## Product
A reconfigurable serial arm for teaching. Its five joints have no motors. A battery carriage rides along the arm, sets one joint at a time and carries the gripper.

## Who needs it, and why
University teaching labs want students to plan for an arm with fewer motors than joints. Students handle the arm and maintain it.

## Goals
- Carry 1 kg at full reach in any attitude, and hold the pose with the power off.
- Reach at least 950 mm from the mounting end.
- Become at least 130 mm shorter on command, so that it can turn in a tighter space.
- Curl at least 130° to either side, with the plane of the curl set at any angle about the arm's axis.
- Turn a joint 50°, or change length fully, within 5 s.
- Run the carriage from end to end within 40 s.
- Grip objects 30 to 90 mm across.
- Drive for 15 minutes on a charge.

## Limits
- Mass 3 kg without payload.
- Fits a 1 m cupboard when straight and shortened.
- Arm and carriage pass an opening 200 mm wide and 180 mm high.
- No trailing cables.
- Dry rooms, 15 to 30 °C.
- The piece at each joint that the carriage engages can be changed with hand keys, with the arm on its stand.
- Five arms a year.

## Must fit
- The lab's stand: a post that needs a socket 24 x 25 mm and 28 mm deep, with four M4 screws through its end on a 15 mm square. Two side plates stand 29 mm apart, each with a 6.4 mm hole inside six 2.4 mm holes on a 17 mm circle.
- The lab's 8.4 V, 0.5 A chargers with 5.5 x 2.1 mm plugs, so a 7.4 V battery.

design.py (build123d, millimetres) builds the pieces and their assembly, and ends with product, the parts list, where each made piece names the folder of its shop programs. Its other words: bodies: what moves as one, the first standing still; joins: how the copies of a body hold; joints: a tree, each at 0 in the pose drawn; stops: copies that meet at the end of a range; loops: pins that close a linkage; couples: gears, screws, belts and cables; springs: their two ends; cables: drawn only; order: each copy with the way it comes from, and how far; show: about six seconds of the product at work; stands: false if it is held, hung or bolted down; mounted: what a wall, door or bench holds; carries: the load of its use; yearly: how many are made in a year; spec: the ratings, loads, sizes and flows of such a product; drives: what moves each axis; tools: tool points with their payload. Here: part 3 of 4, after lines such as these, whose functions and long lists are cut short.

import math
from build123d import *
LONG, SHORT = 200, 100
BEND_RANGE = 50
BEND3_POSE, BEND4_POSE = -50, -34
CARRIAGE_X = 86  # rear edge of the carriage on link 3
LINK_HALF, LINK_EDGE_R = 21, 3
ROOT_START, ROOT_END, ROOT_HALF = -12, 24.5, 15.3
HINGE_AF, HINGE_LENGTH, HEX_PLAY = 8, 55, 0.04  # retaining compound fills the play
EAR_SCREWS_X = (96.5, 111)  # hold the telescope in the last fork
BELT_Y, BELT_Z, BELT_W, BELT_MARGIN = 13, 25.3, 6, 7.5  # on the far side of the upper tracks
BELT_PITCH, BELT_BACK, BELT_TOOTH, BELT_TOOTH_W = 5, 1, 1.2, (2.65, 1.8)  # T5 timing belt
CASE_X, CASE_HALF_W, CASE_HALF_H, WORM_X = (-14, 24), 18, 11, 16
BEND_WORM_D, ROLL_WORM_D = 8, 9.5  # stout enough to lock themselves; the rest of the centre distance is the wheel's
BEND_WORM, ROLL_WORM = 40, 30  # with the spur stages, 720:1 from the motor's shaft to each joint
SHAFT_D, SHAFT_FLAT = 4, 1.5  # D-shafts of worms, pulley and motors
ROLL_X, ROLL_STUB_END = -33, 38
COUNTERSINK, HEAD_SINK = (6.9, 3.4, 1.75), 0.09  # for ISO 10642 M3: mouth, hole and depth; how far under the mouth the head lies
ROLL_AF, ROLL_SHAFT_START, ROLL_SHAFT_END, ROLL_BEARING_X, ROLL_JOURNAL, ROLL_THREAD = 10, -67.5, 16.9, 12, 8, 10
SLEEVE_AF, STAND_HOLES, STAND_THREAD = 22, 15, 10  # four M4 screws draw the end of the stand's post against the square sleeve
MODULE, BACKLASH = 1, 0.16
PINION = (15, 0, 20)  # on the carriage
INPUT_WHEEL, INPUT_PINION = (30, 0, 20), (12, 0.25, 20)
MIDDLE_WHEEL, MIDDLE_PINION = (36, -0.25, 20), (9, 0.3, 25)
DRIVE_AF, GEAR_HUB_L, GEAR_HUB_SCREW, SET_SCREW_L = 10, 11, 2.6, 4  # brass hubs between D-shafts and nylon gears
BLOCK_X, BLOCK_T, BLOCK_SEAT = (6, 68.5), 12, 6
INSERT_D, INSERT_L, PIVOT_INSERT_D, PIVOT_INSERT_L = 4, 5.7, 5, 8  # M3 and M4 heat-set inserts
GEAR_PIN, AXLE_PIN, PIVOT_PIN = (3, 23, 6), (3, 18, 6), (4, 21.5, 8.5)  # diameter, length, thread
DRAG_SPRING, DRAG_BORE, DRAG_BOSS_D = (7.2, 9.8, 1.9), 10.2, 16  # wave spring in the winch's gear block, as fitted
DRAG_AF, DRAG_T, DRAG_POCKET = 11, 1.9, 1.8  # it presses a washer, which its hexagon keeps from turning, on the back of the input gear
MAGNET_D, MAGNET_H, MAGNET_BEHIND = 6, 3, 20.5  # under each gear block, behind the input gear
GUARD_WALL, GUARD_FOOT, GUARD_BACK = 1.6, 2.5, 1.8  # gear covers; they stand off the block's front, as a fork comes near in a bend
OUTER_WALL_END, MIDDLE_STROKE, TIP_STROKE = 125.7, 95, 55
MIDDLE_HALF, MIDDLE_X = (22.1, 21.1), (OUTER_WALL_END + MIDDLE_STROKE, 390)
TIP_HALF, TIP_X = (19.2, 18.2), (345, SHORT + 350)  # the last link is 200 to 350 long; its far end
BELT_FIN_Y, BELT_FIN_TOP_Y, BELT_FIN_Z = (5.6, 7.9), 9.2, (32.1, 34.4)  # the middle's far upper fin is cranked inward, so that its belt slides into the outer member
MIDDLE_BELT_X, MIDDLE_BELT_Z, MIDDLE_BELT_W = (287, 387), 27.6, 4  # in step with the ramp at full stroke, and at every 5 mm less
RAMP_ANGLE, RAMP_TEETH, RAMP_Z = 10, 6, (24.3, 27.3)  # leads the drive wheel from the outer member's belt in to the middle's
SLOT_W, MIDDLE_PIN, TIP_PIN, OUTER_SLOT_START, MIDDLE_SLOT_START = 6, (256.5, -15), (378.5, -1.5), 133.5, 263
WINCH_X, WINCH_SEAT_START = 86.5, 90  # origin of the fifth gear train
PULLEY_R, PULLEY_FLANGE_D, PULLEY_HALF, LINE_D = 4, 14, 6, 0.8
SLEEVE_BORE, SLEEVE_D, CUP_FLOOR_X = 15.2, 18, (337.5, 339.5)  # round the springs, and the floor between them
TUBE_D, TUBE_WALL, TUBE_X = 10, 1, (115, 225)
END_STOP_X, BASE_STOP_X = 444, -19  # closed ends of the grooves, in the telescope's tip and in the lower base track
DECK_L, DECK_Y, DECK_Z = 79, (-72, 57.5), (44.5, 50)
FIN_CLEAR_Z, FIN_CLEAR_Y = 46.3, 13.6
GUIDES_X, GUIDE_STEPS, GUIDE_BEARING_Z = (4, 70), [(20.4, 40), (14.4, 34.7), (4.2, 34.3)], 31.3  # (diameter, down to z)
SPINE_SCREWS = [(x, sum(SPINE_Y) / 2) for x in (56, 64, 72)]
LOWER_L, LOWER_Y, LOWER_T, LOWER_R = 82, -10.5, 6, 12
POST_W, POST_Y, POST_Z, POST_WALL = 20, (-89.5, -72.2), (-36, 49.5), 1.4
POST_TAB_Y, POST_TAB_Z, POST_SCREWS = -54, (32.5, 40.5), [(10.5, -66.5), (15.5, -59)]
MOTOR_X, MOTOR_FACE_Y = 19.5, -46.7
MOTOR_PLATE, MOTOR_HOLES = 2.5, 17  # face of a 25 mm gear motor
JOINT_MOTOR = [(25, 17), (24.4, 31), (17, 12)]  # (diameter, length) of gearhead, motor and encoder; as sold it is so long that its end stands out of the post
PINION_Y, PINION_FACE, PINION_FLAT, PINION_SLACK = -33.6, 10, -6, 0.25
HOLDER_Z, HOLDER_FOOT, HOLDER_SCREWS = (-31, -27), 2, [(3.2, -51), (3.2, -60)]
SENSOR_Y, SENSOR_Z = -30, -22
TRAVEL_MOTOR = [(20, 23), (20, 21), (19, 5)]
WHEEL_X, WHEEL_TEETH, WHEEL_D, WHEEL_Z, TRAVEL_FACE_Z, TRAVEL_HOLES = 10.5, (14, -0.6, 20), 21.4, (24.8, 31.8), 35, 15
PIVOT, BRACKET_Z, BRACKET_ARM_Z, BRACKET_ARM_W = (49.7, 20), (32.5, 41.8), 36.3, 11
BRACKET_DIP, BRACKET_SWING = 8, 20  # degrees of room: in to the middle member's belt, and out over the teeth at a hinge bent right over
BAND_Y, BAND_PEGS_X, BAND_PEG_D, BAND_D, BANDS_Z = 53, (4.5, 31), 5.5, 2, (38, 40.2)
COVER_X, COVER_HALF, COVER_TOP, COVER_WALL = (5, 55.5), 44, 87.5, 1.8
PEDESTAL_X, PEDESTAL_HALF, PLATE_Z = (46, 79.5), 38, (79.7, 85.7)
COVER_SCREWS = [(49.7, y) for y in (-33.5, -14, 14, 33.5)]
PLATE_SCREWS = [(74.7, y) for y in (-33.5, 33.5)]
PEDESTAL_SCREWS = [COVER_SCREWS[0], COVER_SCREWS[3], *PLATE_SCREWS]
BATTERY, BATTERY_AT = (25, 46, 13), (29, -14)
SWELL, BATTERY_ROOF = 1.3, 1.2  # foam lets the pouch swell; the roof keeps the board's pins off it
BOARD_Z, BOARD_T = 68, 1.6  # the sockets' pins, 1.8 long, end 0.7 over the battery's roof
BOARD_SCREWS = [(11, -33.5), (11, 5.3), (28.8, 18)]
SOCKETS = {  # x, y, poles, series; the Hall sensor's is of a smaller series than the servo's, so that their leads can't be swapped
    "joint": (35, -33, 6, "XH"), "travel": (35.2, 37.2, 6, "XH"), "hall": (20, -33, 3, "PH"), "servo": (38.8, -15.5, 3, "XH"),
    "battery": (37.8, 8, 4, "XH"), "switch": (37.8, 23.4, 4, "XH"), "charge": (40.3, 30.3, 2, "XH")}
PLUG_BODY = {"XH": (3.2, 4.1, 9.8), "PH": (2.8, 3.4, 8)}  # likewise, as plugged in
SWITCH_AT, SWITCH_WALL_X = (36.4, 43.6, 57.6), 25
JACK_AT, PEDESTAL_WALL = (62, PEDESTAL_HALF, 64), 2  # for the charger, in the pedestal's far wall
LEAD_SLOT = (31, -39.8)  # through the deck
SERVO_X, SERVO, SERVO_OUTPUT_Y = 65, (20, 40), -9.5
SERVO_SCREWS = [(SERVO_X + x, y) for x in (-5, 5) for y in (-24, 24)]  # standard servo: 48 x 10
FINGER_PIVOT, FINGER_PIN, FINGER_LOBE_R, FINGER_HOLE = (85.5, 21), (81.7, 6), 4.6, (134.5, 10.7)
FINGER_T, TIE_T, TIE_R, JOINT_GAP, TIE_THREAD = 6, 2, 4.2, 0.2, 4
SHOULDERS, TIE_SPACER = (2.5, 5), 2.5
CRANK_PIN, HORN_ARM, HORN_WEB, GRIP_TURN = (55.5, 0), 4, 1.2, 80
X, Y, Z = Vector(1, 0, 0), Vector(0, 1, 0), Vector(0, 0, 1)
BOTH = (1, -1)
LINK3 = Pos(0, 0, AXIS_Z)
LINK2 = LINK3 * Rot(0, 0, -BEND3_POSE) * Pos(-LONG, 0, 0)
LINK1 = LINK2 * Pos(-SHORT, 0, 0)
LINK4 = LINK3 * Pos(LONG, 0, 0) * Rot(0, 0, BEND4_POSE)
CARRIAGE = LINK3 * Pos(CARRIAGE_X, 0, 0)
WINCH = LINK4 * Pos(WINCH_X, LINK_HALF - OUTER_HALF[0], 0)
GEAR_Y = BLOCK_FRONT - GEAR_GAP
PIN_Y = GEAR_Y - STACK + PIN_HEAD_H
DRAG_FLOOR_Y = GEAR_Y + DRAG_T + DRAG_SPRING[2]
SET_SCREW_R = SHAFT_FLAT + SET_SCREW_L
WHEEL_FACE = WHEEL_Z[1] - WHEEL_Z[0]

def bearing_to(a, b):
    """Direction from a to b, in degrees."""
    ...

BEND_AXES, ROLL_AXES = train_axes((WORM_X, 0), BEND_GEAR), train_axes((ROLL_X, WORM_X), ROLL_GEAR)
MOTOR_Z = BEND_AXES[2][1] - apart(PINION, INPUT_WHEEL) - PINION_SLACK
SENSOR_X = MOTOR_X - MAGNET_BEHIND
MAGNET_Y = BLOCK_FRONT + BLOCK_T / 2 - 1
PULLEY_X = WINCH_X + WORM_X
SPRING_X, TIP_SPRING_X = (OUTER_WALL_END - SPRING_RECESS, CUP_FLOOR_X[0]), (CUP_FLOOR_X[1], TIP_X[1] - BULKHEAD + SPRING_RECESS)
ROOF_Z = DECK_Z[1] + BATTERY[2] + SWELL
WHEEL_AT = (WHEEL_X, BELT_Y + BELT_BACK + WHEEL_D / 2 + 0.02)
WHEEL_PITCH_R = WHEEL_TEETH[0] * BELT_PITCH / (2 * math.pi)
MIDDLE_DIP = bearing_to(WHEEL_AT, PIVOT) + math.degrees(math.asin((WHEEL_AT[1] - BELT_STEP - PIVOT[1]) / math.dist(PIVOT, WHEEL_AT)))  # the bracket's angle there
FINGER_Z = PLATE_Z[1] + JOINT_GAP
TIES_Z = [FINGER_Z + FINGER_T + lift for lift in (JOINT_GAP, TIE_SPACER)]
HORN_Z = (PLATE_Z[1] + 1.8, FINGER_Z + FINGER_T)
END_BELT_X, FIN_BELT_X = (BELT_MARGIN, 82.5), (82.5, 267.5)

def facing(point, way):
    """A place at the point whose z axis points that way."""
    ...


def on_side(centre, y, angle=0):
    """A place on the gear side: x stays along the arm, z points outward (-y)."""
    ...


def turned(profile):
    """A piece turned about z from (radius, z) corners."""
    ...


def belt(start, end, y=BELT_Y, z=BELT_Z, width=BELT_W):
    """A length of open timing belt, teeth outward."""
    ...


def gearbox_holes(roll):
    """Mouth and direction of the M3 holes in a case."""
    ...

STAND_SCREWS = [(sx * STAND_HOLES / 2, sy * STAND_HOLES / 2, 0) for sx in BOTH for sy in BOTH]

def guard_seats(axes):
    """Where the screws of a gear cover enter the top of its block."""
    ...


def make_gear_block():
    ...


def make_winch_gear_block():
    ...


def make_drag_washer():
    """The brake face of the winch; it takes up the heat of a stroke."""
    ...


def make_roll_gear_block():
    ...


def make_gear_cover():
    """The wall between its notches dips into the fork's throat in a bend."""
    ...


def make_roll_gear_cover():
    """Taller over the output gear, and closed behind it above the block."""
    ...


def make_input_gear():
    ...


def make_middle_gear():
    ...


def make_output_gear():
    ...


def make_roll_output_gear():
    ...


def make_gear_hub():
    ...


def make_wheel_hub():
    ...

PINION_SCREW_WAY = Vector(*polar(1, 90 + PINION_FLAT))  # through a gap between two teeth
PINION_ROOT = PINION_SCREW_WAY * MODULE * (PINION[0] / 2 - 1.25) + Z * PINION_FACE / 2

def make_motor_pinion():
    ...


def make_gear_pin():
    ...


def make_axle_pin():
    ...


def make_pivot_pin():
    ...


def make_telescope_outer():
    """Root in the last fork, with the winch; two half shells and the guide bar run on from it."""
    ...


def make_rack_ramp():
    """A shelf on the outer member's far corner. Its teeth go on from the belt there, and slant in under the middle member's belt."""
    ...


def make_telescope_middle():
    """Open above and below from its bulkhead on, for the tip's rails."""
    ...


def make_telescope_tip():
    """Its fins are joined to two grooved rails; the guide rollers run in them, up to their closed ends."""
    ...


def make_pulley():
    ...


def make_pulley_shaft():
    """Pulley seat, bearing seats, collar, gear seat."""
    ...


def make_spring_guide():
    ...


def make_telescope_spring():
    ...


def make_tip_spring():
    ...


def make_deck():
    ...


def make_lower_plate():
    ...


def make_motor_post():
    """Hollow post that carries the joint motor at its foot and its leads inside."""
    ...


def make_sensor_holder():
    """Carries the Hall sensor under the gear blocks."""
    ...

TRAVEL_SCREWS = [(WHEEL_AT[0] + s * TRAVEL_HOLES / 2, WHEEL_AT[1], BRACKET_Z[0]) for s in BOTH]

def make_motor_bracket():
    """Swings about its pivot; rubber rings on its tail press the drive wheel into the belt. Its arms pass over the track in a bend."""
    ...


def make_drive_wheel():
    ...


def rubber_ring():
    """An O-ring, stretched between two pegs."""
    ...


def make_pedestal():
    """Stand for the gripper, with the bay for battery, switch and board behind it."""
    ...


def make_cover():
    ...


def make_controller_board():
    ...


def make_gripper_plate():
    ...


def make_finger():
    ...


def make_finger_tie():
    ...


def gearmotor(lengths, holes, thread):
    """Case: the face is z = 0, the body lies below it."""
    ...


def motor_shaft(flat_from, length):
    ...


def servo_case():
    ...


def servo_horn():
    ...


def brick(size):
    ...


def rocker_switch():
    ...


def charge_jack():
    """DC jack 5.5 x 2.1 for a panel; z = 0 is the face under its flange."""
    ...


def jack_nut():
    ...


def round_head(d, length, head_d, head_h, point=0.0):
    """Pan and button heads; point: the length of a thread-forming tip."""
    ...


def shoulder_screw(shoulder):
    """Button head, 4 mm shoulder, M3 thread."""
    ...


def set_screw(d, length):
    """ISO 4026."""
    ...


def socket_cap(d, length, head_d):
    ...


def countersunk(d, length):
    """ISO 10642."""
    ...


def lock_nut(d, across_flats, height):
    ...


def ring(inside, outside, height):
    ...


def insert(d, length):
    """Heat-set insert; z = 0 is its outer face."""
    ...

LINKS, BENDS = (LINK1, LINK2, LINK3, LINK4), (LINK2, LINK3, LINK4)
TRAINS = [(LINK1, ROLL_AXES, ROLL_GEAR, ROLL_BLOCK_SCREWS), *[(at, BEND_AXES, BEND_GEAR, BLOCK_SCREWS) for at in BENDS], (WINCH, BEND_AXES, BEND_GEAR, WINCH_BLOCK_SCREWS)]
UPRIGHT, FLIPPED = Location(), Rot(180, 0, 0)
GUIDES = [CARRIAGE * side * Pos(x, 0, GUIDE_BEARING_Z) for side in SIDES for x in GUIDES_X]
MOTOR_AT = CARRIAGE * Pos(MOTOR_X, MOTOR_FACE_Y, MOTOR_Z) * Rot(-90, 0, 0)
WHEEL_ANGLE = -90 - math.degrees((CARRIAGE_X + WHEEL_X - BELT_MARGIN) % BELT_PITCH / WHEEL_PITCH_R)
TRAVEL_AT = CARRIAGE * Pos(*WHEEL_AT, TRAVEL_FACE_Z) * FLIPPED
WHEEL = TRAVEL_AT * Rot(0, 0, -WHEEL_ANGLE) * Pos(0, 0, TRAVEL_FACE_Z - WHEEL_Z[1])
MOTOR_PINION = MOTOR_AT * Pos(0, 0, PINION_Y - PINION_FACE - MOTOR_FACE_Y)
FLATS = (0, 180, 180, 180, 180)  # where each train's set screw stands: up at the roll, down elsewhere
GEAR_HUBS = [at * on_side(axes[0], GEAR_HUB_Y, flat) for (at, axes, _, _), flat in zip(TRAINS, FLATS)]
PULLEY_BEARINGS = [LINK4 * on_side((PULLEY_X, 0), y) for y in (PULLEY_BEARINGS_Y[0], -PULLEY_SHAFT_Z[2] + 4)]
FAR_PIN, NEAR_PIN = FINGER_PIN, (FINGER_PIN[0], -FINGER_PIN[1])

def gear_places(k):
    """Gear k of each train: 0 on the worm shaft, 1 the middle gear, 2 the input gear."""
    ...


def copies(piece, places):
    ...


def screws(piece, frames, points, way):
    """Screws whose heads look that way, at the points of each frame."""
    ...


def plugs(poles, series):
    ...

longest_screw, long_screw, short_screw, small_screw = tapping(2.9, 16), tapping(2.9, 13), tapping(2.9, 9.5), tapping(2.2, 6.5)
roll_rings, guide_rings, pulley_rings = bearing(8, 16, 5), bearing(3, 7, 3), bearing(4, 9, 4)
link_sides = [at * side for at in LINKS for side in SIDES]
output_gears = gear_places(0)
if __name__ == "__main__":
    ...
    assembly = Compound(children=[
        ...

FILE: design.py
        *copies(belt(BELT_MARGIN, LONG - BELT_MARGIN), (LINK2, LINK3)),  # Long belt
        LINK4 * belt(*END_BELT_X),  # End belt-1
        LINK4 * belt(*FIN_BELT_X),  # Telescope belt-1
        LINK4 * belt(*MIDDLE_BELT_X, BELT_FIN_Y[1], MIDDLE_BELT_Z, MIDDLE_BELT_W),  # Middle belt-1
        LINK4 * make_rack_ramp(),  # Rack ramp-1
        LINK1 * make_roll_gear_block(),  # Roll gear block-1
        *copies(make_gear_block(), BENDS),  # Gear block
        WINCH * make_winch_gear_block(),  # Winch gear block-1
        LINK1 * make_roll_gear_cover(),  # Roll gear cover-1
        *copies(make_gear_cover(), [at for at, _, _, _ in TRAINS[1:]]),  # Gear cover
        *copies(insert(3, INSERT_L), [at * Pos(*p) for at, axes, _, _ in TRAINS for p in guard_seats(axes)]),  # Gear cover insert
        *copies(socket_cap(3, 8, 5.5), [at * Pos(0, 0, GUARD_FOOT) * Pos(*p) for at, axes, _, _ in TRAINS for p in guard_seats(axes)]),  # Gear cover screw
        *copies(long_screw, [at * on_side(p, -LINK_HALF - BLOCK_SEAT) for at, _, _, points in TRAINS for p in points]),  # Block screw
        *copies(turned([(0, 0), (MAGNET_D / 2, 0), (MAGNET_D / 2, MAGNET_H), (0, MAGNET_H)]), [at * Pos(axes[2][0] - MAGNET_BEHIND, MAGNET_Y, -ROOT_HALF) for at, axes, _, _ in TRAINS]),  # Magnet
        *copies(make_gear_hub(), GEAR_HUBS),  # Gear hub
        *copies(set_screw(3, SET_SCREW_L), [*[at * facing((0, SET_SCREW_R, GEAR_HUB_SCREW), Y) for at in GEAR_HUBS], WHEEL * facing((0, SET_SCREW_R, WHEEL_FACE / 2), Y)]),  # Set screw
        output_gears[0] * make_roll_output_gear(),  # Roll output gear-1
        *copies(make_output_gear(), output_gears[1:]),  # Output gear
        *copies(make_middle_gear(), gear_places(1)),  # Middle gear
        *copies(make_input_gear(), gear_places(2)),  # Input gear
        *copies(insert(3, INSERT_L), [at * facing((x, -LINK_HALF, z), Y) for at, axes, _, _ in TRAINS for x, z in axes[1:]]),  # Block insert
        *copies(make_gear_pin(), [at * on_side(p, PIN_Y) for at, axes, _, _ in TRAINS for p in axes[1:]]),  # Gear pin
        WINCH * on_side(BEND_AXES[2], DRAG_FLOOR_Y) * ring(*DRAG_SPRING),  # Drag spring-1
        WINCH * on_side(BEND_AXES[2], GEAR_Y + DRAG_T) * make_drag_washer(),  # Drag washer-1
        LINK4 * make_telescope_outer(),  # Telescope outer-1
        LINK4 * make_telescope_middle(),  # Telescope middle-1
        LINK4 * make_telescope_tip(),  # Telescope tip-1
        *screws(long_screw, link_sides[6:], [(x, 0, LINK_HALF) for x in EAR_SCREWS_X], Z),  # Ear screw
        *copies(short_screw, [LINK4 * facing((x, s * half[0], z), s * Y) for (x, z), half in ((MIDDLE_PIN, MIDDLE_HALF), (TIP_PIN, TIP_HALF)) for s in BOTH]),  # Slot screw
        *copies(pulley_rings[0], PULLEY_BEARINGS),  # Pulley bearing inner
        *copies(pulley_rings[1], PULLEY_BEARINGS),  # Pulley bearing outer
        LINK4 * on_side((PULLEY_X, 0), 0, FLATS[4]) * make_pulley_shaft(),  # Pulley shaft-1
        LINK4 * on_side((PULLEY_X, 0), PULLEY_HALF, FLATS[4]) * make_pulley(),  # Pulley-1
        LINK4 * facing((TUBE_X[0], 0, PULLEY_R), X) * make_spring_guide(),  # Spring guide-1
        LINK4 * facing((SPRING_X[0], 0, PULLEY_R), X) * make_telescope_spring(),  # Telescope spring-1
        LINK4 * facing((TIP_SPRING_X[0], 0, PULLEY_R), X) * make_tip_spring(),  # Tip spring-1
        CARRIAGE * make_deck(),  # Deck-1
        CARRIAGE * make_lower_plate(),  # Lower plate-1
        *screws(long_screw, [CARRIAGE], [(x, y, -FIN_CLEAR_Z - LOWER_T) for x, y in SPINE_SCREWS], -Z),  # Spine screw
        *copies(guide_rings[0], GUIDES),  # Guide bearing inner
        *copies(guide_rings[1], GUIDES),  # Guide bearing outer
        *copies(insert(3, INSERT_L), [at * Pos(0, 0, DECK_Z[1] - GUIDE_BEARING_Z) for at in GUIDES]),  # Axle insert
        CARRIAGE * Pos(*PIVOT, DECK_Z[1]) * FLIPPED * insert(PIVOT_PIN[0], PIVOT_INSERT_L),  # Pivot insert-1
        *copies(make_axle_pin(), [at * FLIPPED for at in GUIDES]),  # Axle pin
        CARRIAGE * Pos(*PIVOT, BRACKET_ARM_Z) * FLIPPED * make_pivot_pin(),  # Pivot pin-1
        CARRIAGE * make_motor_post(),  # Motor post-1
        *screws(longest_screw, [CARRIAGE], [(x, y, POST_TAB_Z[0]) for x, y in POST_SCREWS], -Z),  # Post screw
        MOTOR_AT * Rot(0, 0, 90) * gearmotor(JOINT_MOTOR, MOTOR_HOLES, 3),  # Joint motor-1
        MOTOR_AT * Rot(0, 0, PINION_FLAT) * motor_shaft(PINION_Y - PINION_FACE - MOTOR_FACE_Y, 12),  # Joint motor shaft-1
        MOTOR_PINION * make_motor_pinion(),  # Motor pinion-1
        MOTOR_PINION * facing(PINION_SCREW_WAY * SET_SCREW_R + Z * PINION_FACE / 2, PINION_SCREW_WAY) * set_screw(2, SET_SCREW_L),  # Pinion screw-1
        *screws(countersunk(3, 6), [MOTOR_AT], [(0, s * MOTOR_HOLES / 2, MOTOR_PLATE - HEAD_SINK) for s in BOTH], Z),  # Joint motor screw
        CARRIAGE * make_sensor_holder(),  # Sensor holder-1
        *screws(small_screw, [CARRIAGE], [(x, y, POST_Z[0] - HOLDER_FOOT) for x, y in HOLDER_SCREWS], -Z),  # Holder screw
        CARRIAGE * Pos(SENSOR_X, SENSOR_Y, SENSOR_Z - 1.5) * brick((4.1, 3.1, 1.5)),  # Hall sensor-1
        CARRIAGE * make_motor_bracket(),  # Motor bracket-1
        TRAVEL_AT * gearmotor(TRAVEL_MOTOR, TRAVEL_HOLES, 2.5),  # Travel motor-1
        TRAVEL_AT * Rot(0, 0, -WHEEL_ANGLE) * motor_shaft(TRAVEL_FACE_Z - WHEEL_Z[1], 10),  # Travel motor shaft-1
        WHEEL * make_wheel_hub(),  # Wheel hub-1
        WHEEL * make_drive_wheel(),  # Drive wheel-1

        *screws(countersunk(2.5, 6), [CARRIAGE * Pos(0, 0, 0.1)], TRAVEL_SCREWS, -Z),  # Travel motor screw
        *copies(rubber_ring(), [CARRIAGE * Pos(BAND_PEGS_X[0], BAND_Y, z) for z in BANDS_Z]),  # Rubber ring
        CARRIAGE * make_pedestal(),  # Pedestal-1
        *screws(long_screw, [CARRIAGE], [(x, y, DECK_Z[0]) for x, y in PEDESTAL_SCREWS], -Z),  # Pedestal screw
        CARRIAGE * Pos(*BATTERY_AT, DECK_Z[1]) * brick(BATTERY),  # Battery-1
        CARRIAGE * Pos(*BATTERY_AT, ROOF_Z - SWELL) * brick((20, 40, SWELL)),  # Battery pad-1
        CARRIAGE * facing(JACK_AT, Y) * charge_jack(),  # Charge jack-1
        CARRIAGE * facing(Vector(JACK_AT) - PEDESTAL_WALL * Y, -Y) * jack_nut(),  # Jack nut-1
        CARRIAGE * Pos(*SWITCH_AT) * Rot(-90, 0, 0) * rocker_switch(),  # Main switch-1
        CARRIAGE * Pos(0, 0, BOARD_Z) * make_controller_board(),  # Controller board-1
        *screws(small_screw, [CARRIAGE], [(x, y, BOARD_Z + BOARD_T) for x, y in BOARD_SCREWS], Z),  # Board screw
        *plugs(6, "XH"),  # Motor plug
        *plugs(3, "XH"),  # Signal plug
        *plugs(3, "PH"),  # Sensor plug
        *plugs(4, "XH"),  # Power plug
        *plugs(2, "XH"),  # Charge plug
        CARRIAGE * make_cover(),  # Cover-1
        *screws(longest_screw, [CARRIAGE], [*[(x, y, COVER_TOP) for x, y in COVER_SCREWS], *[(x, y, PLATE_Z[1]) for x, y in PLATE_SCREWS]], Z),  # Cover screw
        CARRIAGE * Pos(0, 0, PLATE_Z[0]) * make_gripper_plate(),  # Gripper plate-1
        CARRIAGE * servo_case(),  # Servo-1
        CARRIAGE * Pos(SERVO_X, SERVO_OUTPUT_Y, HORN_Z[1] - HORN_WEB) * turned([(0, -10), (3, -10), (3, 0), (1.5, 0), (1.5, -6), (0, -6)]),  # Servo shaft-1
        CARRIAGE * servo_horn(),  # Servo horn-1
        CARRIAGE * Pos(SERVO_X, SERVO_OUTPUT_Y, HORN_Z[1]) * round_head(3, 6, 5.7, 1.65),  # Horn screw-1
        *screws(round_head(3, 8, 5.6, 2.4), [CARRIAGE], [(x, y, PLATE_Z[0] - 2.5) for x, y in SERVO_SCREWS], -Z),  # Servo screw
        *copies(make_finger(), (CARRIAGE * Pos(0, 0, FINGER_Z), CARRIAGE * Pos(0, 0, FINGER_Z + FINGER_T) * FLIPPED)),  # Finger
        *screws(insert(3, INSERT_L), [CARRIAGE], [(*pin, HORN_Z[1]) for pin in (FAR_PIN, NEAR_PIN)], Z),  # Finger insert
        *screws(round_head(3, 18, 5.6, 2.4), [CARRIAGE], [(FINGER_PIVOT[0], s * FINGER_PIVOT[1], TIES_Z[0]) for s in BOTH], Z),  # Pivot screw
        *screws(lock_nut(3, 5.5, 4), [CARRIAGE], [(FINGER_PIVOT[0], s * FINGER_PIVOT[1], PLATE_Z[0]) for s in BOTH], -Z),  # Pivot nut
        *copies(make_finger_tie(), [CARRIAGE * Pos(*CRANK_PIN, z) * Rot(0, 0, bearing_to(CRANK_PIN, pin)) for pin, z in zip((FAR_PIN, NEAR_PIN), TIES_Z)]),  # Finger tie
        CARRIAGE * Pos(*FAR_PIN, HORN_Z[1] + SHOULDERS[0]) * shoulder_screw(SHOULDERS[0]),  # Tie screw-1
        *screws(shoulder_screw(SHOULDERS[1]), [CARRIAGE], [(*pin, HORN_Z[1] + SHOULDERS[1]) for pin in (NEAR_PIN, CRANK_PIN)], Z),  # Long tie screw
        CARRIAGE * Pos(*NEAR_PIN, FINGER_Z + FINGER_T) * ring(4.2, 8, TIE_SPACER),  # Tie spacer-1
    ])


# ---------------------------------------------------------------- product
def at(frame, *point):
    return [round(v, 3) for v in (frame * Pos(*point)).position]


def way(frame, direction):
    return [round(v, 6) for v in (frame * Pos(direction)).position - frame.position]


def some(name, first, count=1):
    """Names of copies that follow each other."""
    return [f"{name}-{k}" for k in range(first, first + count)]


def ones(*names):
    return [f"{name}-1" for name in names]


def made(material, finish, *names, **more):
    return {name: {"folder": name.lower().replace(" ", "_"), "material": material, "finish": finish, **more} for name in names}


def tapped(d, holes, depth):
    return [{"male": False, "d": d, "pitch": PITCH[d], "from": list(Vector(p)), "to": list(Vector(p) + depth * direction)} for p, direction in holes]


def pin_thread(pin):
    d, length, thread = pin
    return [{"male": True, "d": d, "pitch": PITCH[d], "from": [0, 0, thread - length], "to": [0, 0, -length]}]


def unit(name, finish, material, grams, **more):
    return {"bought": name, "finish": finish, "material": material, "grams": grams, **more}


def put(names, frame, direction, travel):
    return {"put": [names] if isinstance(names, str) else names, "from": way(frame, direction), "travel": travel}


PITCH = {2: 0.4, 2.5: 0.45, 3: 0.5, 4: 0.7}
GREEN, GREY, TRACK_GREY, VIOLET = "#2e9a20 plastic", "#6f6965 plastic", "#8b8986 plastic", "#8c83b0 plastic"
BEND_BOX, ROLL_UNIT = [
    f"miniature worm gearbox {ratio}:1, module {(2 * WORM_X - d) / ratio:g}, self-locking, backlash under 8 arc minutes, {af} mm hexagon bore"
    for ratio, d, af in ((BEND_WORM, BEND_WORM_D, HINGE_AF), (ROLL_WORM, ROLL_WORM_D, ROLL_AF))]
JOINT_UNIT = "25 mm DC gear motor 6-9 V 4.4:1, 0.22 kg cm at 1800 rpm, with magnetic encoder"
TRAVEL_UNIT = "20 mm DC gear motor 6-9 V 488:1, 3.5 kg cm at 24 rpm, with magnetic encoder"
SERVO_UNIT = "standard servo 5 V 1.3 N m, metal gears"
STANDARD = {
    "ISO4762 M3x8": ["Gear cover screw"], "ISO4762 M4x30": ["Stub bolt"], "ISO10511 M4": ["Stub nut"], "ISO4762 M4x8": ["Shaft screw"], "ISO7089 M4": ["Shaft washer"],
    "INSERT M3x4": ["Insert"], "ISO10642 M3x8": ["Flange screw", "Case screw"], "ISO10642 M3x6": ["Joint motor screw"], "ISO10642 M2.5x6": ["Travel motor screw"],
    "TAPPING 2.2x6.5": ["Holder screw", "Board screw"], "TAPPING 2.9x9.5": ["Slot screw"],
    "TAPPING 2.9x13": ["Ear screw", "Block screw", "Spine screw", "Pedestal screw"], "TAPPING 2.9x16": ["Post screw"],
    "ISO4026 M3x4": ["Set screw"], "ISO4026 M2x4": ["Pinion screw"], f"INSERT M3x{INSERT_L}": ["Block insert", "Gear cover insert", "Axle insert", "Finger insert"], f"INSERT M4x{PIVOT_INSERT_L}": ["Pivot insert"],
    "ISO7045 M3x8": ["Servo screw"], "ISO7045 M3x18": ["Pivot screw"], "ISO10511 M3": ["Pivot nut"],
    "BEARING 688": ["Roll bearing inner", "Roll bearing outer"], "BEARING 684": ["Pulley bearing inner", "Pulley bearing outer"], "BEARING 683": ["Guide bearing inner", "Guide bearing outer"],
    "MAGNET 6x3": ["Magnet"], "SWITCH rocker": ["Main switch"], "JACK 5.5x2.1": ["Charge jack"],
}
PIECES = {
    **made("PLA", GREEN, "Base stub", "Base link", "Long link", "End link", "Telescope middle"),
    **made("PLA", TRACK_GREY, "Upper base track", "Lower base track", "Upper long track", "Lower long track", "Upper end track", "Lower end track"),
    **made("PLA", GREY, "Roll gear block", "Gear block", "Winch gear block", "Roll gear cover", "Gear cover", "Telescope outer", "Telescope tip"),
    **made("PLA", VIOLET, "Roll adapter"),
    **made("PETG", VIOLET, "Deck", "Lower plate", "Motor post", "Pedestal"),
    **made("PETG", TRACK_GREY, "Sensor holder"),
    **made("PETG", "#c4c6cd plastic", "Cover"),
    **made("PA12", GREEN, "Input gear", "Output gear", "Roll output gear"),
    **made("PA12", GREY, "Middle gear", "Drive wheel", "Pulley", "Motor bracket", "Rack ramp"),
    **made("PA12", GREY, "Motor pinion", threads=tapped(2, [(PINION_ROOT, -PINION_SCREW_WAY)], MODULE * (PINION[0] / 2 - 1.25) - SHAFT_FLAT)),
    **made("steel C45", "zinc steel", "Hinge shaft"),
    **made("steel C45", "zinc steel", "Roll shaft", threads=tapped(4, [((ROLL_SHAFT_END, 0, 0), -X)], ROLL_THREAD)),
    **made("stainless steel 303", "stainless steel", "Pulley shaft"),
    **made("stainless steel 303", "stainless steel", "Gear pin", threads=pin_thread(GEAR_PIN)),
    **made("stainless steel 303", "stainless steel", "Axle pin", threads=pin_thread(AXLE_PIN)),
    **made("stainless steel 303", "stainless steel", "Pivot pin", threads=pin_thread(PIVOT_PIN)),
    **made("stainless steel 304", "stainless steel", "Drag washer"),
    **made("brass C360", "brass", "Hinge hub"),
    **made("brass C360", "brass", "Gear hub", threads=tapped(3, [((0, DRIVE_AF / 2, GEAR_HUB_SCREW), -Y)], DRIVE_AF / 2 - SHAFT_FLAT)),
    **made("brass C360", "brass", "Wheel hub", threads=tapped(3, [((0, DRIVE_AF / 2, WHEEL_FACE / 2), -Y)], DRIVE_AF / 2 - SHAFT_FLAT)),
    **made("brass C260", "brass", "Hinge sector"),
    **made("aluminium 6061-T6", "aluminium", "Spring guide"),
    **made("aluminium 6061-T6", "aluminium", "Stub sleeve", threads=tapped(4, [(p, Z) for p in STAND_SCREWS], STAND_THREAD)),
    **made("spring steel", "steel", "Telescope spring", "Tip spring"),
    **made("ABS", "#6b6b68 plastic", "Gripper plate"),
    **made("ABS", "#f3b95c plastic", "Finger"),
    **made("ABS", "#80807d plastic", "Finger tie"),
    **made("FR4", "green", "Controller board"),
    **{name: {"bought": size} for size, names in STANDARD.items() for name in names},
    "Horn screw": {"bought": "ISO7380 M3x6", "finish": "stainless steel"},
    **{name: {"bought": f"button-head shoulder screw 4 x {length}, M3", "finish": "stainless steel", "material": "stainless steel 304",
              "threads": [{"male": True, "d": 3, "pitch": 0.5, "from": [0, 0, -length], "to": [0, 0, -length - TIE_THREAD]}]} for name, length in zip(("Tie screw", "Long tie screw"), SHOULDERS)},
    "Drag spring": {"bought": "crest-to-crest wave spring for bore 10 and shaft 7, free height 4, 18 N at 1.9, 8.8 N/mm", "finish": "steel", "material": "spring steel"},
    "Track screw": {"bought": "TAPPING 2.9x13", "finish": "blackened steel"},
    "Cover screw": {"bought": "TAPPING 2.9x16", "finish": "blackened steel"},
    **{name: {"bought": "open timing belt T5 x 6, cut to length", "material": "rubber", "finish": "black rubber"} for name in ("Base belt", "Long belt", "End belt", "Telescope belt")},
    "Middle belt": {"bought": "open timing belt T5 x 4, cut to length", "material": "rubber", "finish": "black rubber"},
    "Hinge bush": {"bought": "flanged polymer plain bearing 12 x 14 x 4, flange 20 x 1, dry running", "material": "PA6-GF30", "finish": "#4a4a4a plastic"},
    "Hinge shim": {"bought": "shim ring DIN 988 12 x 18 x 0.3; 0.1 to 0.6 thick as measured at assembly", "material": "steel DC01", "finish": "steel"},
    "Roll gearbox": unit(ROLL_UNIT, "#a5151b paint", "aluminium 6061-T6", 52, threads=tapped(3, gearbox_holes(True), 6)),
    "Roll worm": unit(ROLL_UNIT, "steel", "steel C45", 11),
    "Roll worm wheel": unit(ROLL_UNIT, "bronze", "phosphor bronze", 36),
    "Bend gearbox": unit(BEND_BOX, "#a5151b paint", "aluminium 6061-T6", 52, threads=tapped(3, gearbox_holes(False), 6)),
    "Bend worm": unit(BEND_BOX, "steel", "steel C45", 9),
    "Bend worm wheel": unit(BEND_BOX, "bronze", "phosphor bronze", 42),
    "Joint motor": unit(JOINT_UNIT, "#666b62 paint", "mild steel S235", 92, threads=tapped(3, [((s * MOTOR_HOLES / 2, 0, 0), -Z) for s in BOTH], 5)),
    "Joint motor shaft": unit(JOINT_UNIT, "steel", "steel C45", 3),
    "Travel motor": unit(TRAVEL_UNIT, "#55565c paint", "mild steel S235", 46, threads=tapped(2.5, [((s * TRAVEL_HOLES / 2, 0, 0), -Z) for s in BOTH], 5)),
    "Travel motor shaft": unit(TRAVEL_UNIT, "steel", "steel C45", 2),
    "Servo": unit(SERVO_UNIT, "black plastic", "ABS", 56),
    "Servo shaft": unit(SERVO_UNIT, "brass", "brass C360", 2, threads=tapped(3, [((0, 0, 0), -Z)], 6)),
    "Servo horn": unit("aluminium horn, 25-tooth spline, tapped M3", "#5d5b58 paint", "aluminium 6061-T6", 2, threads=tapped(3, [((*CRANK_PIN, HORN_Z[1]), -Z)], HORN_ARM)),
    "Hall sensor": unit("Hall switch DRV5023, TO-92, 2.5 to 38 V, on a three-core lead", "black plastic", "ABS", 0.2),
    "Battery": unit("lithium polymer battery 2S 7.4 V 500 mAh 20 C, with protection and balancing circuit and thermistor", "#2b4c9b plastic", "PVC", 29),
    "Motor plug": unit("JST XH 6-pole socket with plug, 3 A", "white plastic", "PA6", 1),
    "Signal plug": unit("JST XH 3-pole socket with plug, 3 A", "white plastic", "PA6", 0.6),
    "Sensor plug": unit("JST PH 3-pole socket with plug, 2 A", "white plastic", "PA6", 0.3),
    "Power plug": unit("JST XH 4-pole socket with plug, two poles to a lead, 6 A", "white plastic", "PA6", 0.8),
    "Charge plug": unit("JST XH 2-pole socket with plug, 3 A", "white plastic", "PA6", 0.4),
    "Jack nut": {"bought": "panel nut M8 x 1", "material": "brass C360", "finish": "nickel", "threads": [{"male": False, "d": 8, "pitch": 1, "from": [0, 0, 0], "to": [0, 0, 2]}]},
    "Battery pad": {"bought": "self-adhesive foam pad 20 x 40 x 2, squeezed by a third", "material": "foam", "finish": "black rubber"},
    "Rubber ring": {"bought": "O-ring 13 x 2, stretched by 60 %", "material": "rubber EPDM", "finish": "black rubber"},
    "Tie spacer": {"bought": "nylon spacer 4.2 x 8 x 2.5", "material": "PA6", "finish": "#80807d plastic"},
}

TRAIN_NAMES = ("roll", "bend 2", "bend 3", "bend 4", "winch")
CARRIERS = ("link 1", "link 2", "link 3", "link 4", "link 4")
BLOCKS = ["Roll gear block-1", *some("Gear block", 1, 3), "Winch gear block-1"]
GEAR_COVERS = ["Roll gear cover-1", *some("Gear cover", 1, 4)]
OUTPUT_GEARS = ["Roll output gear-1", *some("Output gear", 1, 4)]
OUTPUT_SHAFTS = ["Roll worm-1", *some("Bend worm", 1, 3), "Pulley shaft-1"]
LINK_COPIES = ["Base link-1", "Long link-1", "Long link-2", "End link-1"]
UPPER_TRACKS, LOWER_TRACKS = [[f"{side} base track-1", f"{side} long track-1", f"{side} long track-2", f"{side} end track-1"] for side in ("Upper", "Lower")]
BELTS = ["Base belt-1", "Long belt-1", "Long belt-2", "End belt-1"]


def train_fixed(k):
    return [BLOCKS[k], *some("Block screw", 2 * k + 1, 2), *some("Gear pin", 2 * k + 1, 2), *some("Block insert", 2 * k + 1, 2), f"Magnet-{k + 1}",
            GEAR_COVERS[k], *some("Gear cover insert", 2 * k + 1, 2), *some("Gear cover screw", 2 * k + 1, 2)]


def link_body(k):
    fork = [f"Bend worm wheel-{k + 1}", f"Hinge shaft-{k + 1}", f"Hinge sector-{k + 1}", *some("Hinge hub", 2 * k + 1, 2), *some("Hinge shim", 2 * k + 1, 2)] if k < 3 else []
    root = [f"Bend gearbox-{k}", *some("Hinge bush", 2 * k - 1, 2)] if k else ["Roll gearbox-1"]
    return [LINK_COPIES[k], *root, *some("Case screw", 8 * k + 1, 8), UPPER_TRACKS[k], LOWER_TRACKS[k], *some("Track screw", 4 * k + 1, 4), BELTS[k], *train_fixed(k), *fork]


PLUGS = [*some("Motor plug", 1, 2), *ones("Signal plug", "Sensor plug"), *some("Power plug", 1, 2), "Charge plug-1"]
BODIES = {
    "base": ones("Base stub", "Stub sleeve", "Roll shaft", "Stub bolt", "Stub nut", "Roll worm wheel", "Roll bearing inner", "Shaft washer", "Shaft screw"),
    "link 1": link_body(0) + ones("Roll adapter", "Roll bearing outer") + some("Flange screw", 1, 4) + some("Insert", 1, 8),
    "link 2": link_body(1),
    "link 3": link_body(2),
    "link 4": link_body(3) + train_fixed(4) + ones("Telescope outer", "Telescope belt", "Rack ramp", "Spring guide", "Telescope spring", "Drag spring", "Drag washer") + some("Ear screw", 1, 4) + some("Pulley bearing outer", 1, 2),
    "middle member": ones("Telescope middle", "Middle belt", "Tip spring") + some("Slot screw", 1, 2),
    "tip member": ones("Telescope tip") + some("Slot screw", 3, 2),
    **{f"{name} shaft": [OUTPUT_SHAFTS[k], OUTPUT_GEARS[k], f"Gear hub-{k + 1}", f"Set screw-{k + 1}"] + (["Pulley-1", *some("Pulley bearing inner", 1, 2)] if name == "winch" else []) for k, name in enumerate(TRAIN_NAMES)},
    **{f"{name} middle": [f"Middle gear-{k + 1}"] for k, name in enumerate(TRAIN_NAMES)},
    **{f"{name} input": [f"Input gear-{k + 1}"] for k, name in enumerate(TRAIN_NAMES)},
    "carriage": ones("Deck", "Lower plate", "Pivot pin", "Pivot insert", "Motor post", "Joint motor", "Sensor holder", "Hall sensor", "Pedestal", "Battery", "Battery pad", "Main switch", "Charge jack", "Jack nut", "Controller board", "Cover", "Gripper plate", "Servo") + PLUGS
    + [copy for name, count in (("Spine screw", 3), ("Guide bearing inner", 4), ("Axle pin", 4), ("Axle insert", 4), ("Post screw", 2), ("Joint motor screw", 2), ("Holder screw", 2), ("Rubber ring", 2), ("Pedestal screw", 4),
                                ("Board screw", 3), ("Cover screw", 6), ("Servo screw", 4), ("Pivot screw", 2), ("Pivot nut", 2)) for copy in some(name, 1, count)],
    **{f"guide roller {k}": [f"Guide bearing outer-{k}"] for k in (1, 2, 3, 4)},
    "pinion": ones("Joint motor shaft", "Motor pinion", "Pinion screw"),
    "bracket": ones("Motor bracket", "Travel motor") + some("Travel motor screw", 1, 2),
    "wheel": ones("Travel motor shaft", "Drive wheel", "Wheel hub") + ["Set screw-6"],
    "horn": ["Servo shaft-1", "Servo horn-1", "Horn screw-1", "Long tie screw-2"],
    "far finger": ["Finger-1", "Finger insert-1", "Tie screw-1"],
    "near finger": ["Finger-2", "Finger insert-2", "Long tie screw-1", "Tie spacer-1"],
    "far tie": ["Finger tie-1"],
    "near tie": ["Finger tie-2"],
}


def joint(name, on, moves, frame, point, axis, kind="hinge", **more):
    return {"name": name, "type": kind, "on": on, "moves": moves, "at": at(frame, *point), "axis": way(frame, axis), **more}


STRAIGHT = {"bend 3": -BEND3_POSE, "bend 4": -BEND4_POSE}
# Carriage positions at which the pinion meshes with each input gear, with the arm straight.
STATIONS = dict(zip(TRAIN_NAMES, (origin + axes[2][0] - CARRIAGE_X - MOTOR_X for origin, (_, axes, _, _) in zip((-LONG - SHORT, -LONG, 0, LONG, LONG + WINCH_X), TRAINS))))
TRAVEL = [-LONG - SHORT + BASE_STOP_X + 3.5 - GUIDES_X[0] - CARRIAGE_X, LONG + END_STOP_X - 3.5 - GUIDES_X[1] - CARRIAGE_X]
RAMP_TRAVEL = [LONG + FIN_BELT_X[1] + teeth_passed * BELT_PITCH - WHEEL_X - CARRIAGE_X for teeth_passed in (RAMP_TEETH + 1, RAMP_TEETH + 3)]
IN_STEP = -3.4
ON_THE_MIDDLE = {**STRAIGHT, "telescope": IN_STEP, "travel": RAMP_TRAVEL[1]}
JOINTS = [
    joint("roll", "base", "link 1", LINK1, (ROLL_X, 0, 0), X),
    *[joint(f"bend {k}", f"link {k - 1}", f"link {k}", LINKS[k - 1], (0, 0, 0), Z, range=[-BEND_RANGE - pose, BEND_RANGE - pose]) for k, pose in ((2, 0), (3, BEND3_POSE), (4, BEND4_POSE))],
    joint("telescope", "link 4", "middle member", LINK4, (MIDDLE_PIN[0], 0, 0), X, "slide", range=[-MIDDLE_STROKE, 0]),
    joint("telescope tip", "middle member", "tip member", LINK4, (TIP_PIN[0], 0, 0), X, "slide", range=[-TIP_STROKE, 0]),
    *[joint(f"{name} {part}", carrier, f"{name} {part}", frame, (x, GEAR_Y, z), -Y) for name, carrier, (frame, axes, _, _) in zip(TRAIN_NAMES, CARRIERS, TRAINS) for part, (x, z) in zip(("shaft", "middle", "input"), axes)],
    # The carriage rides on whichever link or telescope member it has reached, and crosses bends to 50 degrees. Its run ends on the tip, so the telescope sets how far the gripper reaches.
    joint("travel", "link 3", "carriage", CARRIAGE, (DECK_L / 2, 0, 0), X, "slide", range=TRAVEL, after=STRAIGHT),
    *[joint(f"guide roller {k + 1}", "carriage", f"guide roller {k + 1}", frame, (0, 0, 1.5), Z) for k, frame in enumerate(GUIDES)],
    joint("pinion", "carriage", "pinion", CARRIAGE, (MOTOR_X, PINION_Y, MOTOR_Z), -Y),
    joint("bracket", "carriage", "bracket", CARRIAGE, (*PIVOT, BRACKET_ARM_Z), -Z, range=[MIDDLE_DIP, BRACKET_SWING], after=ON_THE_MIDDLE),
    joint("wheel", "bracket", "wheel", CARRIAGE, (*WHEEL_AT, TRAVEL_FACE_Z), Z),
    joint("grip", "carriage", "horn", CARRIAGE, (SERVO_X, SERVO_OUTPUT_Y, FINGER_Z), -Z, range=[0, GRIP_TURN]),
    *[joint(f"{side} finger", "carriage", f"{side} finger", CARRIAGE, (FINGER_PIVOT[0], s * FINGER_PIVOT[1], FINGER_Z), s * Z) for side, s in (("far", 1), ("near", -1))],
    *[joint(f"{side} tie", "horn", f"{side} tie", CARRIAGE, (*CRANK_PIN, z), Z) for side, z in zip(("far", "near"), TIES_Z)],
]
COUPLES = [
    {"follows": "roll shaft", "drive": "roll", "ratio": ROLL_WORM, "between": ["Roll worm-1", "Roll worm wheel-1"], "unit": True},
    *[{"follows": f"bend {k + 1} shaft", "drive": f"bend {k + 1}", "ratio": BEND_WORM, "between": [f"Bend worm-{k}", f"Bend worm wheel-{k}"], "unit": True} for k in (1, 2, 3)],
    {"follows": "winch shaft", "drive": "telescope", "ratio": -math.degrees((1 + TIP_STROKE / MIDDLE_STROKE) / PULLEY_R), "cable": True},
    {"follows": "telescope tip", "drive": "telescope", "ratio": TIP_STROKE / MIDDLE_STROKE, "cable": True},
    *[{"follows": f"{name} middle", "drive": f"{name} shaft", "ratio": -TRAINS[k][2][0] / MIDDLE_PINION[0], "between": [f"Middle gear-{k + 1}", OUTPUT_GEARS[k]]} for k, name in enumerate(TRAIN_NAMES)],
    *[{"follows": f"{name} input", "drive": f"{name} middle", "ratio": -MIDDLE_WHEEL[0] / INPUT_PINION[0], "between": [f"Input gear-{k + 1}", f"Middle gear-{k + 1}"]} for k, name in enumerate(TRAIN_NAMES)],
    # the rack is six lengths of belt, three hinge sectors and the ramp
    {"follows": "wheel", "drive": "travel", "ratio": -math.degrees(1 / WHEEL_PITCH_R), "between": ["Drive wheel-1", "Long belt-2"]},
]
JOINS = [
    ["Stub sleeve-1", "Base stub-1", "glue"], ["Roll bearing outer-1", "Roll adapter-1", "glue"],
    # a retaining compound of medium strength takes the play out of the hexagons, and still lets a shaft be pressed out
    *[["Roll shaft-1", copy, "glue"] for copy in ones("Stub sleeve", "Roll worm wheel")],
    *[[f"Hinge shaft-{k}", copy, "glue"] for k in (1, 2, 3) for copy in (f"Bend worm wheel-{k}", f"Hinge sector-{k}", *some("Hinge hub", 2 * k - 1, 2))],
    *[[copy, LINK_COPIES[k], "glue"] for k in (0, 1, 2) for copy in some("Hinge hub", 2 * k + 1, 2)],
    # a film of the retaining compound keeps each shim on its hub's shoulder
    *[[f"Hinge shim-{k}", f"Hinge hub-{k}", "glue"] for k in range(1, 7)],
    *[[copy, LINK_COPIES[k], "press"] for k in (1, 2, 3) for copy in some("Hinge bush", 2 * k - 1, 2)],
    # the inserts are knurled, and melted in with an iron
    *[[copy, "Roll adapter-1", "press"] for copy in some("Insert", 1, 8)],
    *[[copy, block, "press"] for k, block in enumerate(BLOCKS) for copy in some("Block insert", 2 * k + 1, 2) + some("Gear cover insert", 2 * k + 1, 2)],
    *[[f"Axle insert-{k}", "Deck-1" if k < 3 else "Lower plate-1", "press"] for k in (1, 2, 3, 4)],
    *[[f"Finger insert-{k}", f"Finger-{k}", "press"] for k in (1, 2)], ["Pivot insert-1", "Pedestal-1", "press"],
    # a thread locker that a key can break: on the pins that are set for end play, and on screws in what turns
    *[[f"Set screw-{k}", hub, "glue"] for k, hub in enumerate([*some("Gear hub", 1, 5), "Wheel hub-1"], 1)], ["Shaft screw-1", "Roll shaft-1", "glue"],
    ["Tie screw-1", "Finger insert-1", "glue"], ["Long tie screw-1", "Finger insert-2", "glue"], ["Long tie screw-2", "Servo horn-1", "glue"],
    *[[f"Gear pin-{k}", f"Block insert-{k}", "glue"] for k in range(1, 11)], ["Pivot pin-1", "Pivot insert-1", "glue"],
    *[[gear, f"Gear hub-{k + 1}", "glue"] for k, gear in enumerate(OUTPUT_GEARS)], ["Drive wheel-1", "Wheel hub-1", "glue"],
    *[[f"Magnet-{k + 1}", block, "glue"] for k, block in enumerate(BLOCKS)],
    *[[copy, seat_copy, "glue"] for copy, seat_copy in zip(BELTS + ones("Telescope belt", "Rack ramp", "Middle belt"), UPPER_TRACKS + ones("Telescope outer", "Telescope outer", "Telescope middle"))],
    *[[f"Pulley bearing outer-{k}", "Telescope outer-1", "glue"] for k in (1, 2)],
    ["Pulley-1", "Pulley shaft-1", "glue"], ["Spring guide-1", "Telescope outer-1", "glue"],
    ["Hall sensor-1", "Sensor holder-1", "glue"], ["Battery pad-1", "Battery-1", "glue"], ["Main switch-1", "Pedestal-1", "snap"],
    *[[copy, "Controller board-1", "solder"] for copy in PLUGS],
]


def train_steps(k):
    frame = TRAINS[k][0]
    return [
        {"group": f"block {k + 1}", "steps": [{"put": [BLOCKS[k]]}, put(f"Magnet-{k + 1}", frame, -Z, 6), put(some("Block insert", 2 * k + 1, 2), frame, Y, 10), put(some("Gear cover insert", 2 * k + 1, 2), frame, Z, 10)]},
        put(f"@block {k + 1}", frame, -Y, 25), put(some("Block screw", 2 * k + 1, 2), frame, -Y, 25),
        {"group": f"output gear {k + 1}", "steps": [{"put": [OUTPUT_GEARS[k]]}, put(f"Gear hub-{k + 1}", frame, Y, 10)]},
        put(f"@output gear {k + 1}", frame, -Y, 16), put(f"Set screw-{k + 1}", GEAR_HUBS[k], Y, 20),
        *([put(copy, frame, -Y, 10) for copy in ones("Drag spring", "Drag washer")] if k == 4 else []),
        put(f"Input gear-{k + 1}", frame, -Y, 15), put(f"Gear pin-{2 * k + 2}", frame, -Y, 26), put(f"Middle gear-{k + 1}", frame, -Y, 15), put(f"Gear pin-{2 * k + 1}", frame, -Y, 26),
        put(GEAR_COVERS[k], frame, Z, 60), put(some("Gear cover screw", 2 * k + 1, 2), frame, Z, 15),
    ]


def both_sides(name, first, count, frame, travel):
    """Copies that go in from above, then as many from below."""
    return [put(some(name, first, count), frame, Z, travel), put(some(name, first + count, count), frame, -Z, travel)]


def hub_steps(k, frame, side):
    """A hub takes its shim along into the ear on that side."""
    return [{"group": f"hub {k}", "steps": [{"put": [f"Hinge hub-{k}"]}, put(f"Hinge shim-{k}", frame, -side, 6)]}, put(f"@hub {k}", frame, side, 12)]


def bend_steps(k):
    """Builds link k + 1 aside, slides its root into the fork before it and pins the hinge."""
    frame = LINKS[k]
    return [
        {"group": f"link {k + 1}", "steps": [
            {"put": [LINK_COPIES[k]]}, *both_sides("Hinge bush", 2 * k - 1, 1, frame, 10),
            put([f"Bend gearbox-{k}", f"Bend worm-{k}", f"Bend worm wheel-{k}"], frame, -X, 42), *both_sides("Case screw", 8 * k + 1, 4, frame, 12), *train_steps(k)]},
        put(f"@link {k + 1}", frame, X, 60), *hub_steps(2 * k - 1, frame, Z), *hub_steps(2 * k, frame, -Z), put(f"Hinge shaft-{k}", frame, Z, 60), put(f"Hinge sector-{k}", frame, Z, 8),
    ]


ORDER = [
    {"put": ["Base stub-1"]}, put("Stub sleeve-1", LINK1, X, 30), put("Roll shaft-1", LINK1, X, 30), put("Stub bolt-1", LINK1, -Y, 40), put("Stub nut-1", LINK1, Y, 12),
    {"group": "roll head", "steps": [
        {"put": ["Roll adapter-1"]}, *both_sides("Insert", 1, 4, LINK1, 8), put(ones("Roll bearing inner", "Roll bearing outer"), LINK1, X, 15),
        put(ones("Roll gearbox", "Roll worm", "Roll worm wheel"), LINK1, -X, 10), put(some("Flange screw", 1, 4), LINK1, X, 55)]},
    put("@roll head", LINK1, X, 70), put("Shaft washer-1", LINK1, X, 10), put("Shaft screw-1", LINK1, X, 16),
    put("Base link-1", LINK1, X, 40), *both_sides("Case screw", 1, 4, LINK1, 12), *train_steps(0),
    *bend_steps(1), *bend_steps(2), *bend_steps(3),
    {"group": "telescope", "steps": [
        {"put": ["Telescope outer-1"]}, put(ones("Pulley bearing inner", "Pulley bearing outer"), LINK4, Y, 40), put(["Pulley bearing inner-2", "Pulley bearing outer-2"], LINK4, -Y, 10),
        put("Pulley shaft-1", LINK4, -Y, 35), put("Pulley-1", LINK4, Y, 35), *train_steps(4), put("Spring guide-1", LINK4, X, 160), put("Telescope spring-1", LINK4, X, 150),
        put("Telescope middle-1", LINK4, X, 200), put("Slot screw-1", LINK4, Y, 15), put("Slot screw-2", LINK4, -Y, 15),
        put("Tip spring-1", LINK4, X, 60), put("Telescope tip-1", LINK4, X, 130), put("Slot screw-3", LINK4, Y, 15), put("Slot screw-4", LINK4, -Y, 15)]},
    put("@telescope", LINK4, X, 60), *both_sides("Ear screw", 1, 2, LINK4, 36),
    *[step for k, frame in reversed(list(enumerate(LINKS))) for step in (put(UPPER_TRACKS[k], frame, Z, 30), put(LOWER_TRACKS[k], frame, -Z, 30), *both_sides("Track screw", 4 * k + 1, 2, frame, 25), put(BELTS[k], frame, Y, 15))],
    *[put(copy, LINK4, Y, 20) for copy in ones("Telescope belt", "Middle belt", "Rack ramp")],
    {"group": "carriage", "steps": [
        {"put": ["Deck-1"]}, put(some("Axle insert", 1, 2), CARRIAGE, Z, 8), *[put([f"Guide bearing inner-{k}", f"Guide bearing outer-{k}"], CARRIAGE, -Z, 10) for k in (1, 2)], put(some("Axle pin", 1, 2), CARRIAGE, -Z, 20),
        put("Motor post-1", CARRIAGE, -Z, 20), put(some("Post screw", 1, 2), CARRIAGE, -Z, 20), put(ones("Joint motor", "Joint motor shaft"), CARRIAGE, X, 30),
        put(some("Joint motor screw", 1, 2), CARRIAGE, Y, 10), put("Motor pinion-1", CARRIAGE, Y, 12), put("Pinion screw-1", MOTOR_PINION, PINION_SCREW_WAY, 10),
        put("Sensor holder-1", CARRIAGE, -Z, 16), put(some("Holder screw", 1, 2), CARRIAGE, -Z, 10), put("Hall sensor-1", CARRIAGE, Z, 5),
        {"group": "pedestal", "steps": [{"put": ["Pedestal-1"]}, put("Pivot insert-1", CARRIAGE, -Z, 10), put("Charge jack-1", CARRIAGE, Y, 16), put("Jack nut-1", CARRIAGE, -Y, 14)]},
        put("@pedestal", CARRIAGE, Z, 10), put(some("Pedestal screw", 1, 4), CARRIAGE, -Z, 16),
        {"group": "travel drive", "steps": [
            {"put": ["Motor bracket-1"]}, put(ones("Travel motor", "Travel motor shaft"), CARRIAGE, Z, 16), put(some("Travel motor screw", 1, 2), CARRIAGE, -Z, 10),
            put("Wheel hub-1", CARRIAGE, -Z, 10), put("Drive wheel-1", CARRIAGE, -Z, 10), put("Set screw-6", WHEEL, Y, 12)]},
        put("@travel drive", CARRIAGE, -Z, 60), put("Pivot pin-1", CARRIAGE, -Z, 28), *[{"put": [copy], "in_place": "opened"} for copy in some("Rubber ring", 1, 2)],
        {"group": "battery", "steps": [{"put": ["Battery-1"]}, put("Battery pad-1", CARRIAGE, Z, 5)]}, put("@battery", CARRIAGE, -Y, 60), put("Main switch-1", CARRIAGE, Y, 20),
        {"group": "board", "steps": [{"put": ["Controller board-1"]}, put(PLUGS, CARRIAGE, Z, 10)]}, put("@board", CARRIAGE, Z, 25), put(some("Board screw", 1, 3), CARRIAGE, Z, 10),
        {"group": "gripper", "steps": [
            {"put": ["Gripper plate-1"]}, put(ones("Servo", "Servo shaft"), CARRIAGE, -Z, 20), put(some("Servo screw", 1, 4), CARRIAGE, -Z, 12),
            put("Servo horn-1", CARRIAGE, Z, 8), put("Horn screw-1", CARRIAGE, Z, 10),
            *[step for k in (1, 2) for step in ({"group": f"finger {k}", "steps": [{"put": [f"Finger-{k}"]}, put(f"Finger insert-{k}", CARRIAGE, Z, 8)]}, put(f"@finger {k}", CARRIAGE, Z, 10))],
            put(some("Pivot screw", 1, 2), CARRIAGE, Z, 20), put(some("Pivot nut", 1, 2), CARRIAGE, -Z, 8),
            put("Finger tie-1", CARRIAGE, Z, 10), put("Tie screw-1", CARRIAGE, Z, 12), put("Tie spacer-1", CARRIAGE, Z, 10), put("Finger tie-2", CARRIAGE, Z, 10), put(some("Long tie screw", 1, 2), CARRIAGE, Z, 14)]},
        put("@gripper", CARRIAGE, Z, 35), put("Cover-1", CARRIAGE, Z, 50), put(some("Cover screw", 1, 6), CARRIAGE, Z, 20)]},
    put("@carriage", CARRIAGE, Z, 100),
    {"group": "lower guide", "steps": [
        {"put": ["Lower plate-1"]}, put(some("Axle insert", 3, 2), CARRIAGE, -Z, 10), *[put([f"Guide bearing inner-{k}", f"Guide bearing outer-{k}"], CARRIAGE, Z, 10) for k in (3, 4)], put(some("Axle pin", 3, 2), CARRIAGE, Z, 20)]},
    put("@lower guide", CARRIAGE, -Z, 25), put(some("Spine screw", 1, 3), CARRIAGE, -Z, 16),
]


def ribbon(d, colours, *points):
    """Cores side by side on the carriage. A point is (place, direction); then may follow the way across the ribbon (x) and the body that it is on."""
    def through(offset, place, direction, across=X, body="carriage"):
        return [body, at(CARRIAGE, *(Vector(place) + offset * across)), way(CARRIAGE, direction.normalized())]

    return [{"d": d, "finish": f"{colour} plastic", "through": [through((k - (len(colours) - 1) / 2) * (d + 0.05), *point) for point in points]} for k, colour in enumerate(colours)]


PLUG_TOP = BOARD_Z + BOARD_T + PLUG_BODY["XH"][2]
UNDER_DECK, POST_ENTRY, POST_MIDDLE = POST_TAB_Z[0] - 4, POST_Y[1] - 2, POST_Y[0] + 8
ENCODER_Y = MOTOR_FACE_Y - sum(length for _, length in JOINT_MOTOR) + 6
TRAVEL_TOP = TRAVEL_FACE_Z + sum(length for _, length in TRAVEL_MOTOR)
NOTCH_X = 42.4  # where the power leads pass the board's edge
MOTOR_CORES = ("red", "white", "black", "blue", "yellow", "green")

def plug_top(name):
    x, y, _, series = SOCKETS[name]
    return (x, y, BOARD_Z + BOARD_T + PLUG_BODY[series][2]), Z


def down_the_post(slot_x, post_x):
    """From under the cover through the deck, across under it and into the post."""
    return [((slot_x, LEAD_SLOT[1], BOARD_Z + 8), -Z), ((slot_x, LEAD_SLOT[1], DECK_Z[0] - 2), -Z), ((post_x, POST_ENTRY + 12, UNDER_DECK), -Y), ((post_x, POST_ENTRY - 1, UNDER_DECK), -Y), ((post_x, POST_MIDDLE, UNDER_DECK - 7), -Z)]


CABLES = [
    {"d": LINE_D, "finish": "white plastic", "through": [[body, at(LINK4, x, 0, PULLEY_R), way(LINK4, X)] for body, x in (("winch shaft", PULLEY_X), ("link 4", TUBE_X[0]), ("middle member", CUP_FLOOR_X[0]), ("tip member", TIP_X[1]))]},
    *ribbon(1, MOTOR_CORES, plug_top("joint"), ((34.2, -36.4, PLUG_TOP + 4), -Y), *down_the_post(33.5, 13), ((14.8, POST_MIDDLE, MOTOR_Z + 22), -Z),
            ((14.8, POST_Y[0], MOTOR_Z + 13.6), -Y), ((15.5, ENCODER_Y + 5, MOTOR_Z + 13.4), -Y), ((MOTOR_X - 3, ENCODER_Y, MOTOR_Z + 7.5), -Z)),
    *ribbon(0.6, ("red", "black", "yellow"), plug_top("hall"), ((23.5, -36.4, PLUG_TOP + 4.5), X - Y), *down_the_post(27, 5), ((4, POST_MIDDLE, POST_Z[0]), -Z), ((4, POST_MIDDLE + 7, POST_Z[0] - 6), Y),
            ((1, SENSOR_Y - 9, POST_Z[0] - 5), Y), ((SENSOR_X, SENSOR_Y, HOLDER_Z[0] - 1), Z), ((SENSOR_X, SENSOR_Y, SENSOR_Z - 1.5), Z)),
    *ribbon(1, MOTOR_CORES, plug_top("travel"), ((33.5, 32, PLUG_TOP + 5), -Y), ((28.5, 25, TRAVEL_TOP - 2), -X - 0.3 * Y, -Y), ((WHEEL_X + 9, WHEEL_AT[1], TRAVEL_TOP - 2.5), -X, -Y, "bracket")),
    *ribbon(1, ("orange", "red", "brown"), plug_top("servo"), ((SOCKETS["servo"][0], -19.3, PLUG_TOP + 4), -Y), ((40, -24, PLUG_TOP), -Z, (X + Y).normalized()), ((46, -24, PLUG_TOP - 5), X, Y),
            ((57, -25.5, DECK_Z[1] + 14), -Z, Y), ((SERVO_X - 3, -SERVO[1] / 2, DECK_Z[1] + 5), Y, -X)),
    *ribbon(1.2, ("red", "red", "black", "black"), plug_top("battery"), ((NOTCH_X - 2.3, 11.3, PLUG_TOP + 4.6), X + 2 * Y), ((NOTCH_X, 14.6, BOARD_Z + 8), -Z), ((NOTCH_X, 14.6, BOARD_Z - 2), -Z),
            ((38, BATTERY_AT[1] + BATTERY[1] / 2, DECK_Z[1] + 6), -Y)),
    *ribbon(1.2, ("red",) * 4, plug_top("switch"), ((NOTCH_X - 2.3, 20.2, PLUG_TOP + 4.6), X - 2 * Y), ((NOTCH_X, 17, BOARD_Z + 8), -Z), ((NOTCH_X, 17, BOARD_Z - 2), -Z),
            ((SWITCH_AT[0], SWITCH_AT[1] - 17.1, SWITCH_AT[2]), Y)),
    *ribbon(0.9, ("red", "black"), plug_top("charge"), ((42.4, 28.2, PLUG_TOP + 3.6), X - Y, (X + Y).normalized()), ((44.5, 26.2, PLUG_TOP), -Z, Y), ((49, 24.5, PLUG_TOP - 4.5), X, Y),
            ((JACK_AT[0] - 4, 21.5, JACK_AT[2] + 2), X - 0.6 * Z, Z), ((JACK_AT[0], JACK_AT[1] - 13, JACK_AT[2]), Y, Z)),
]
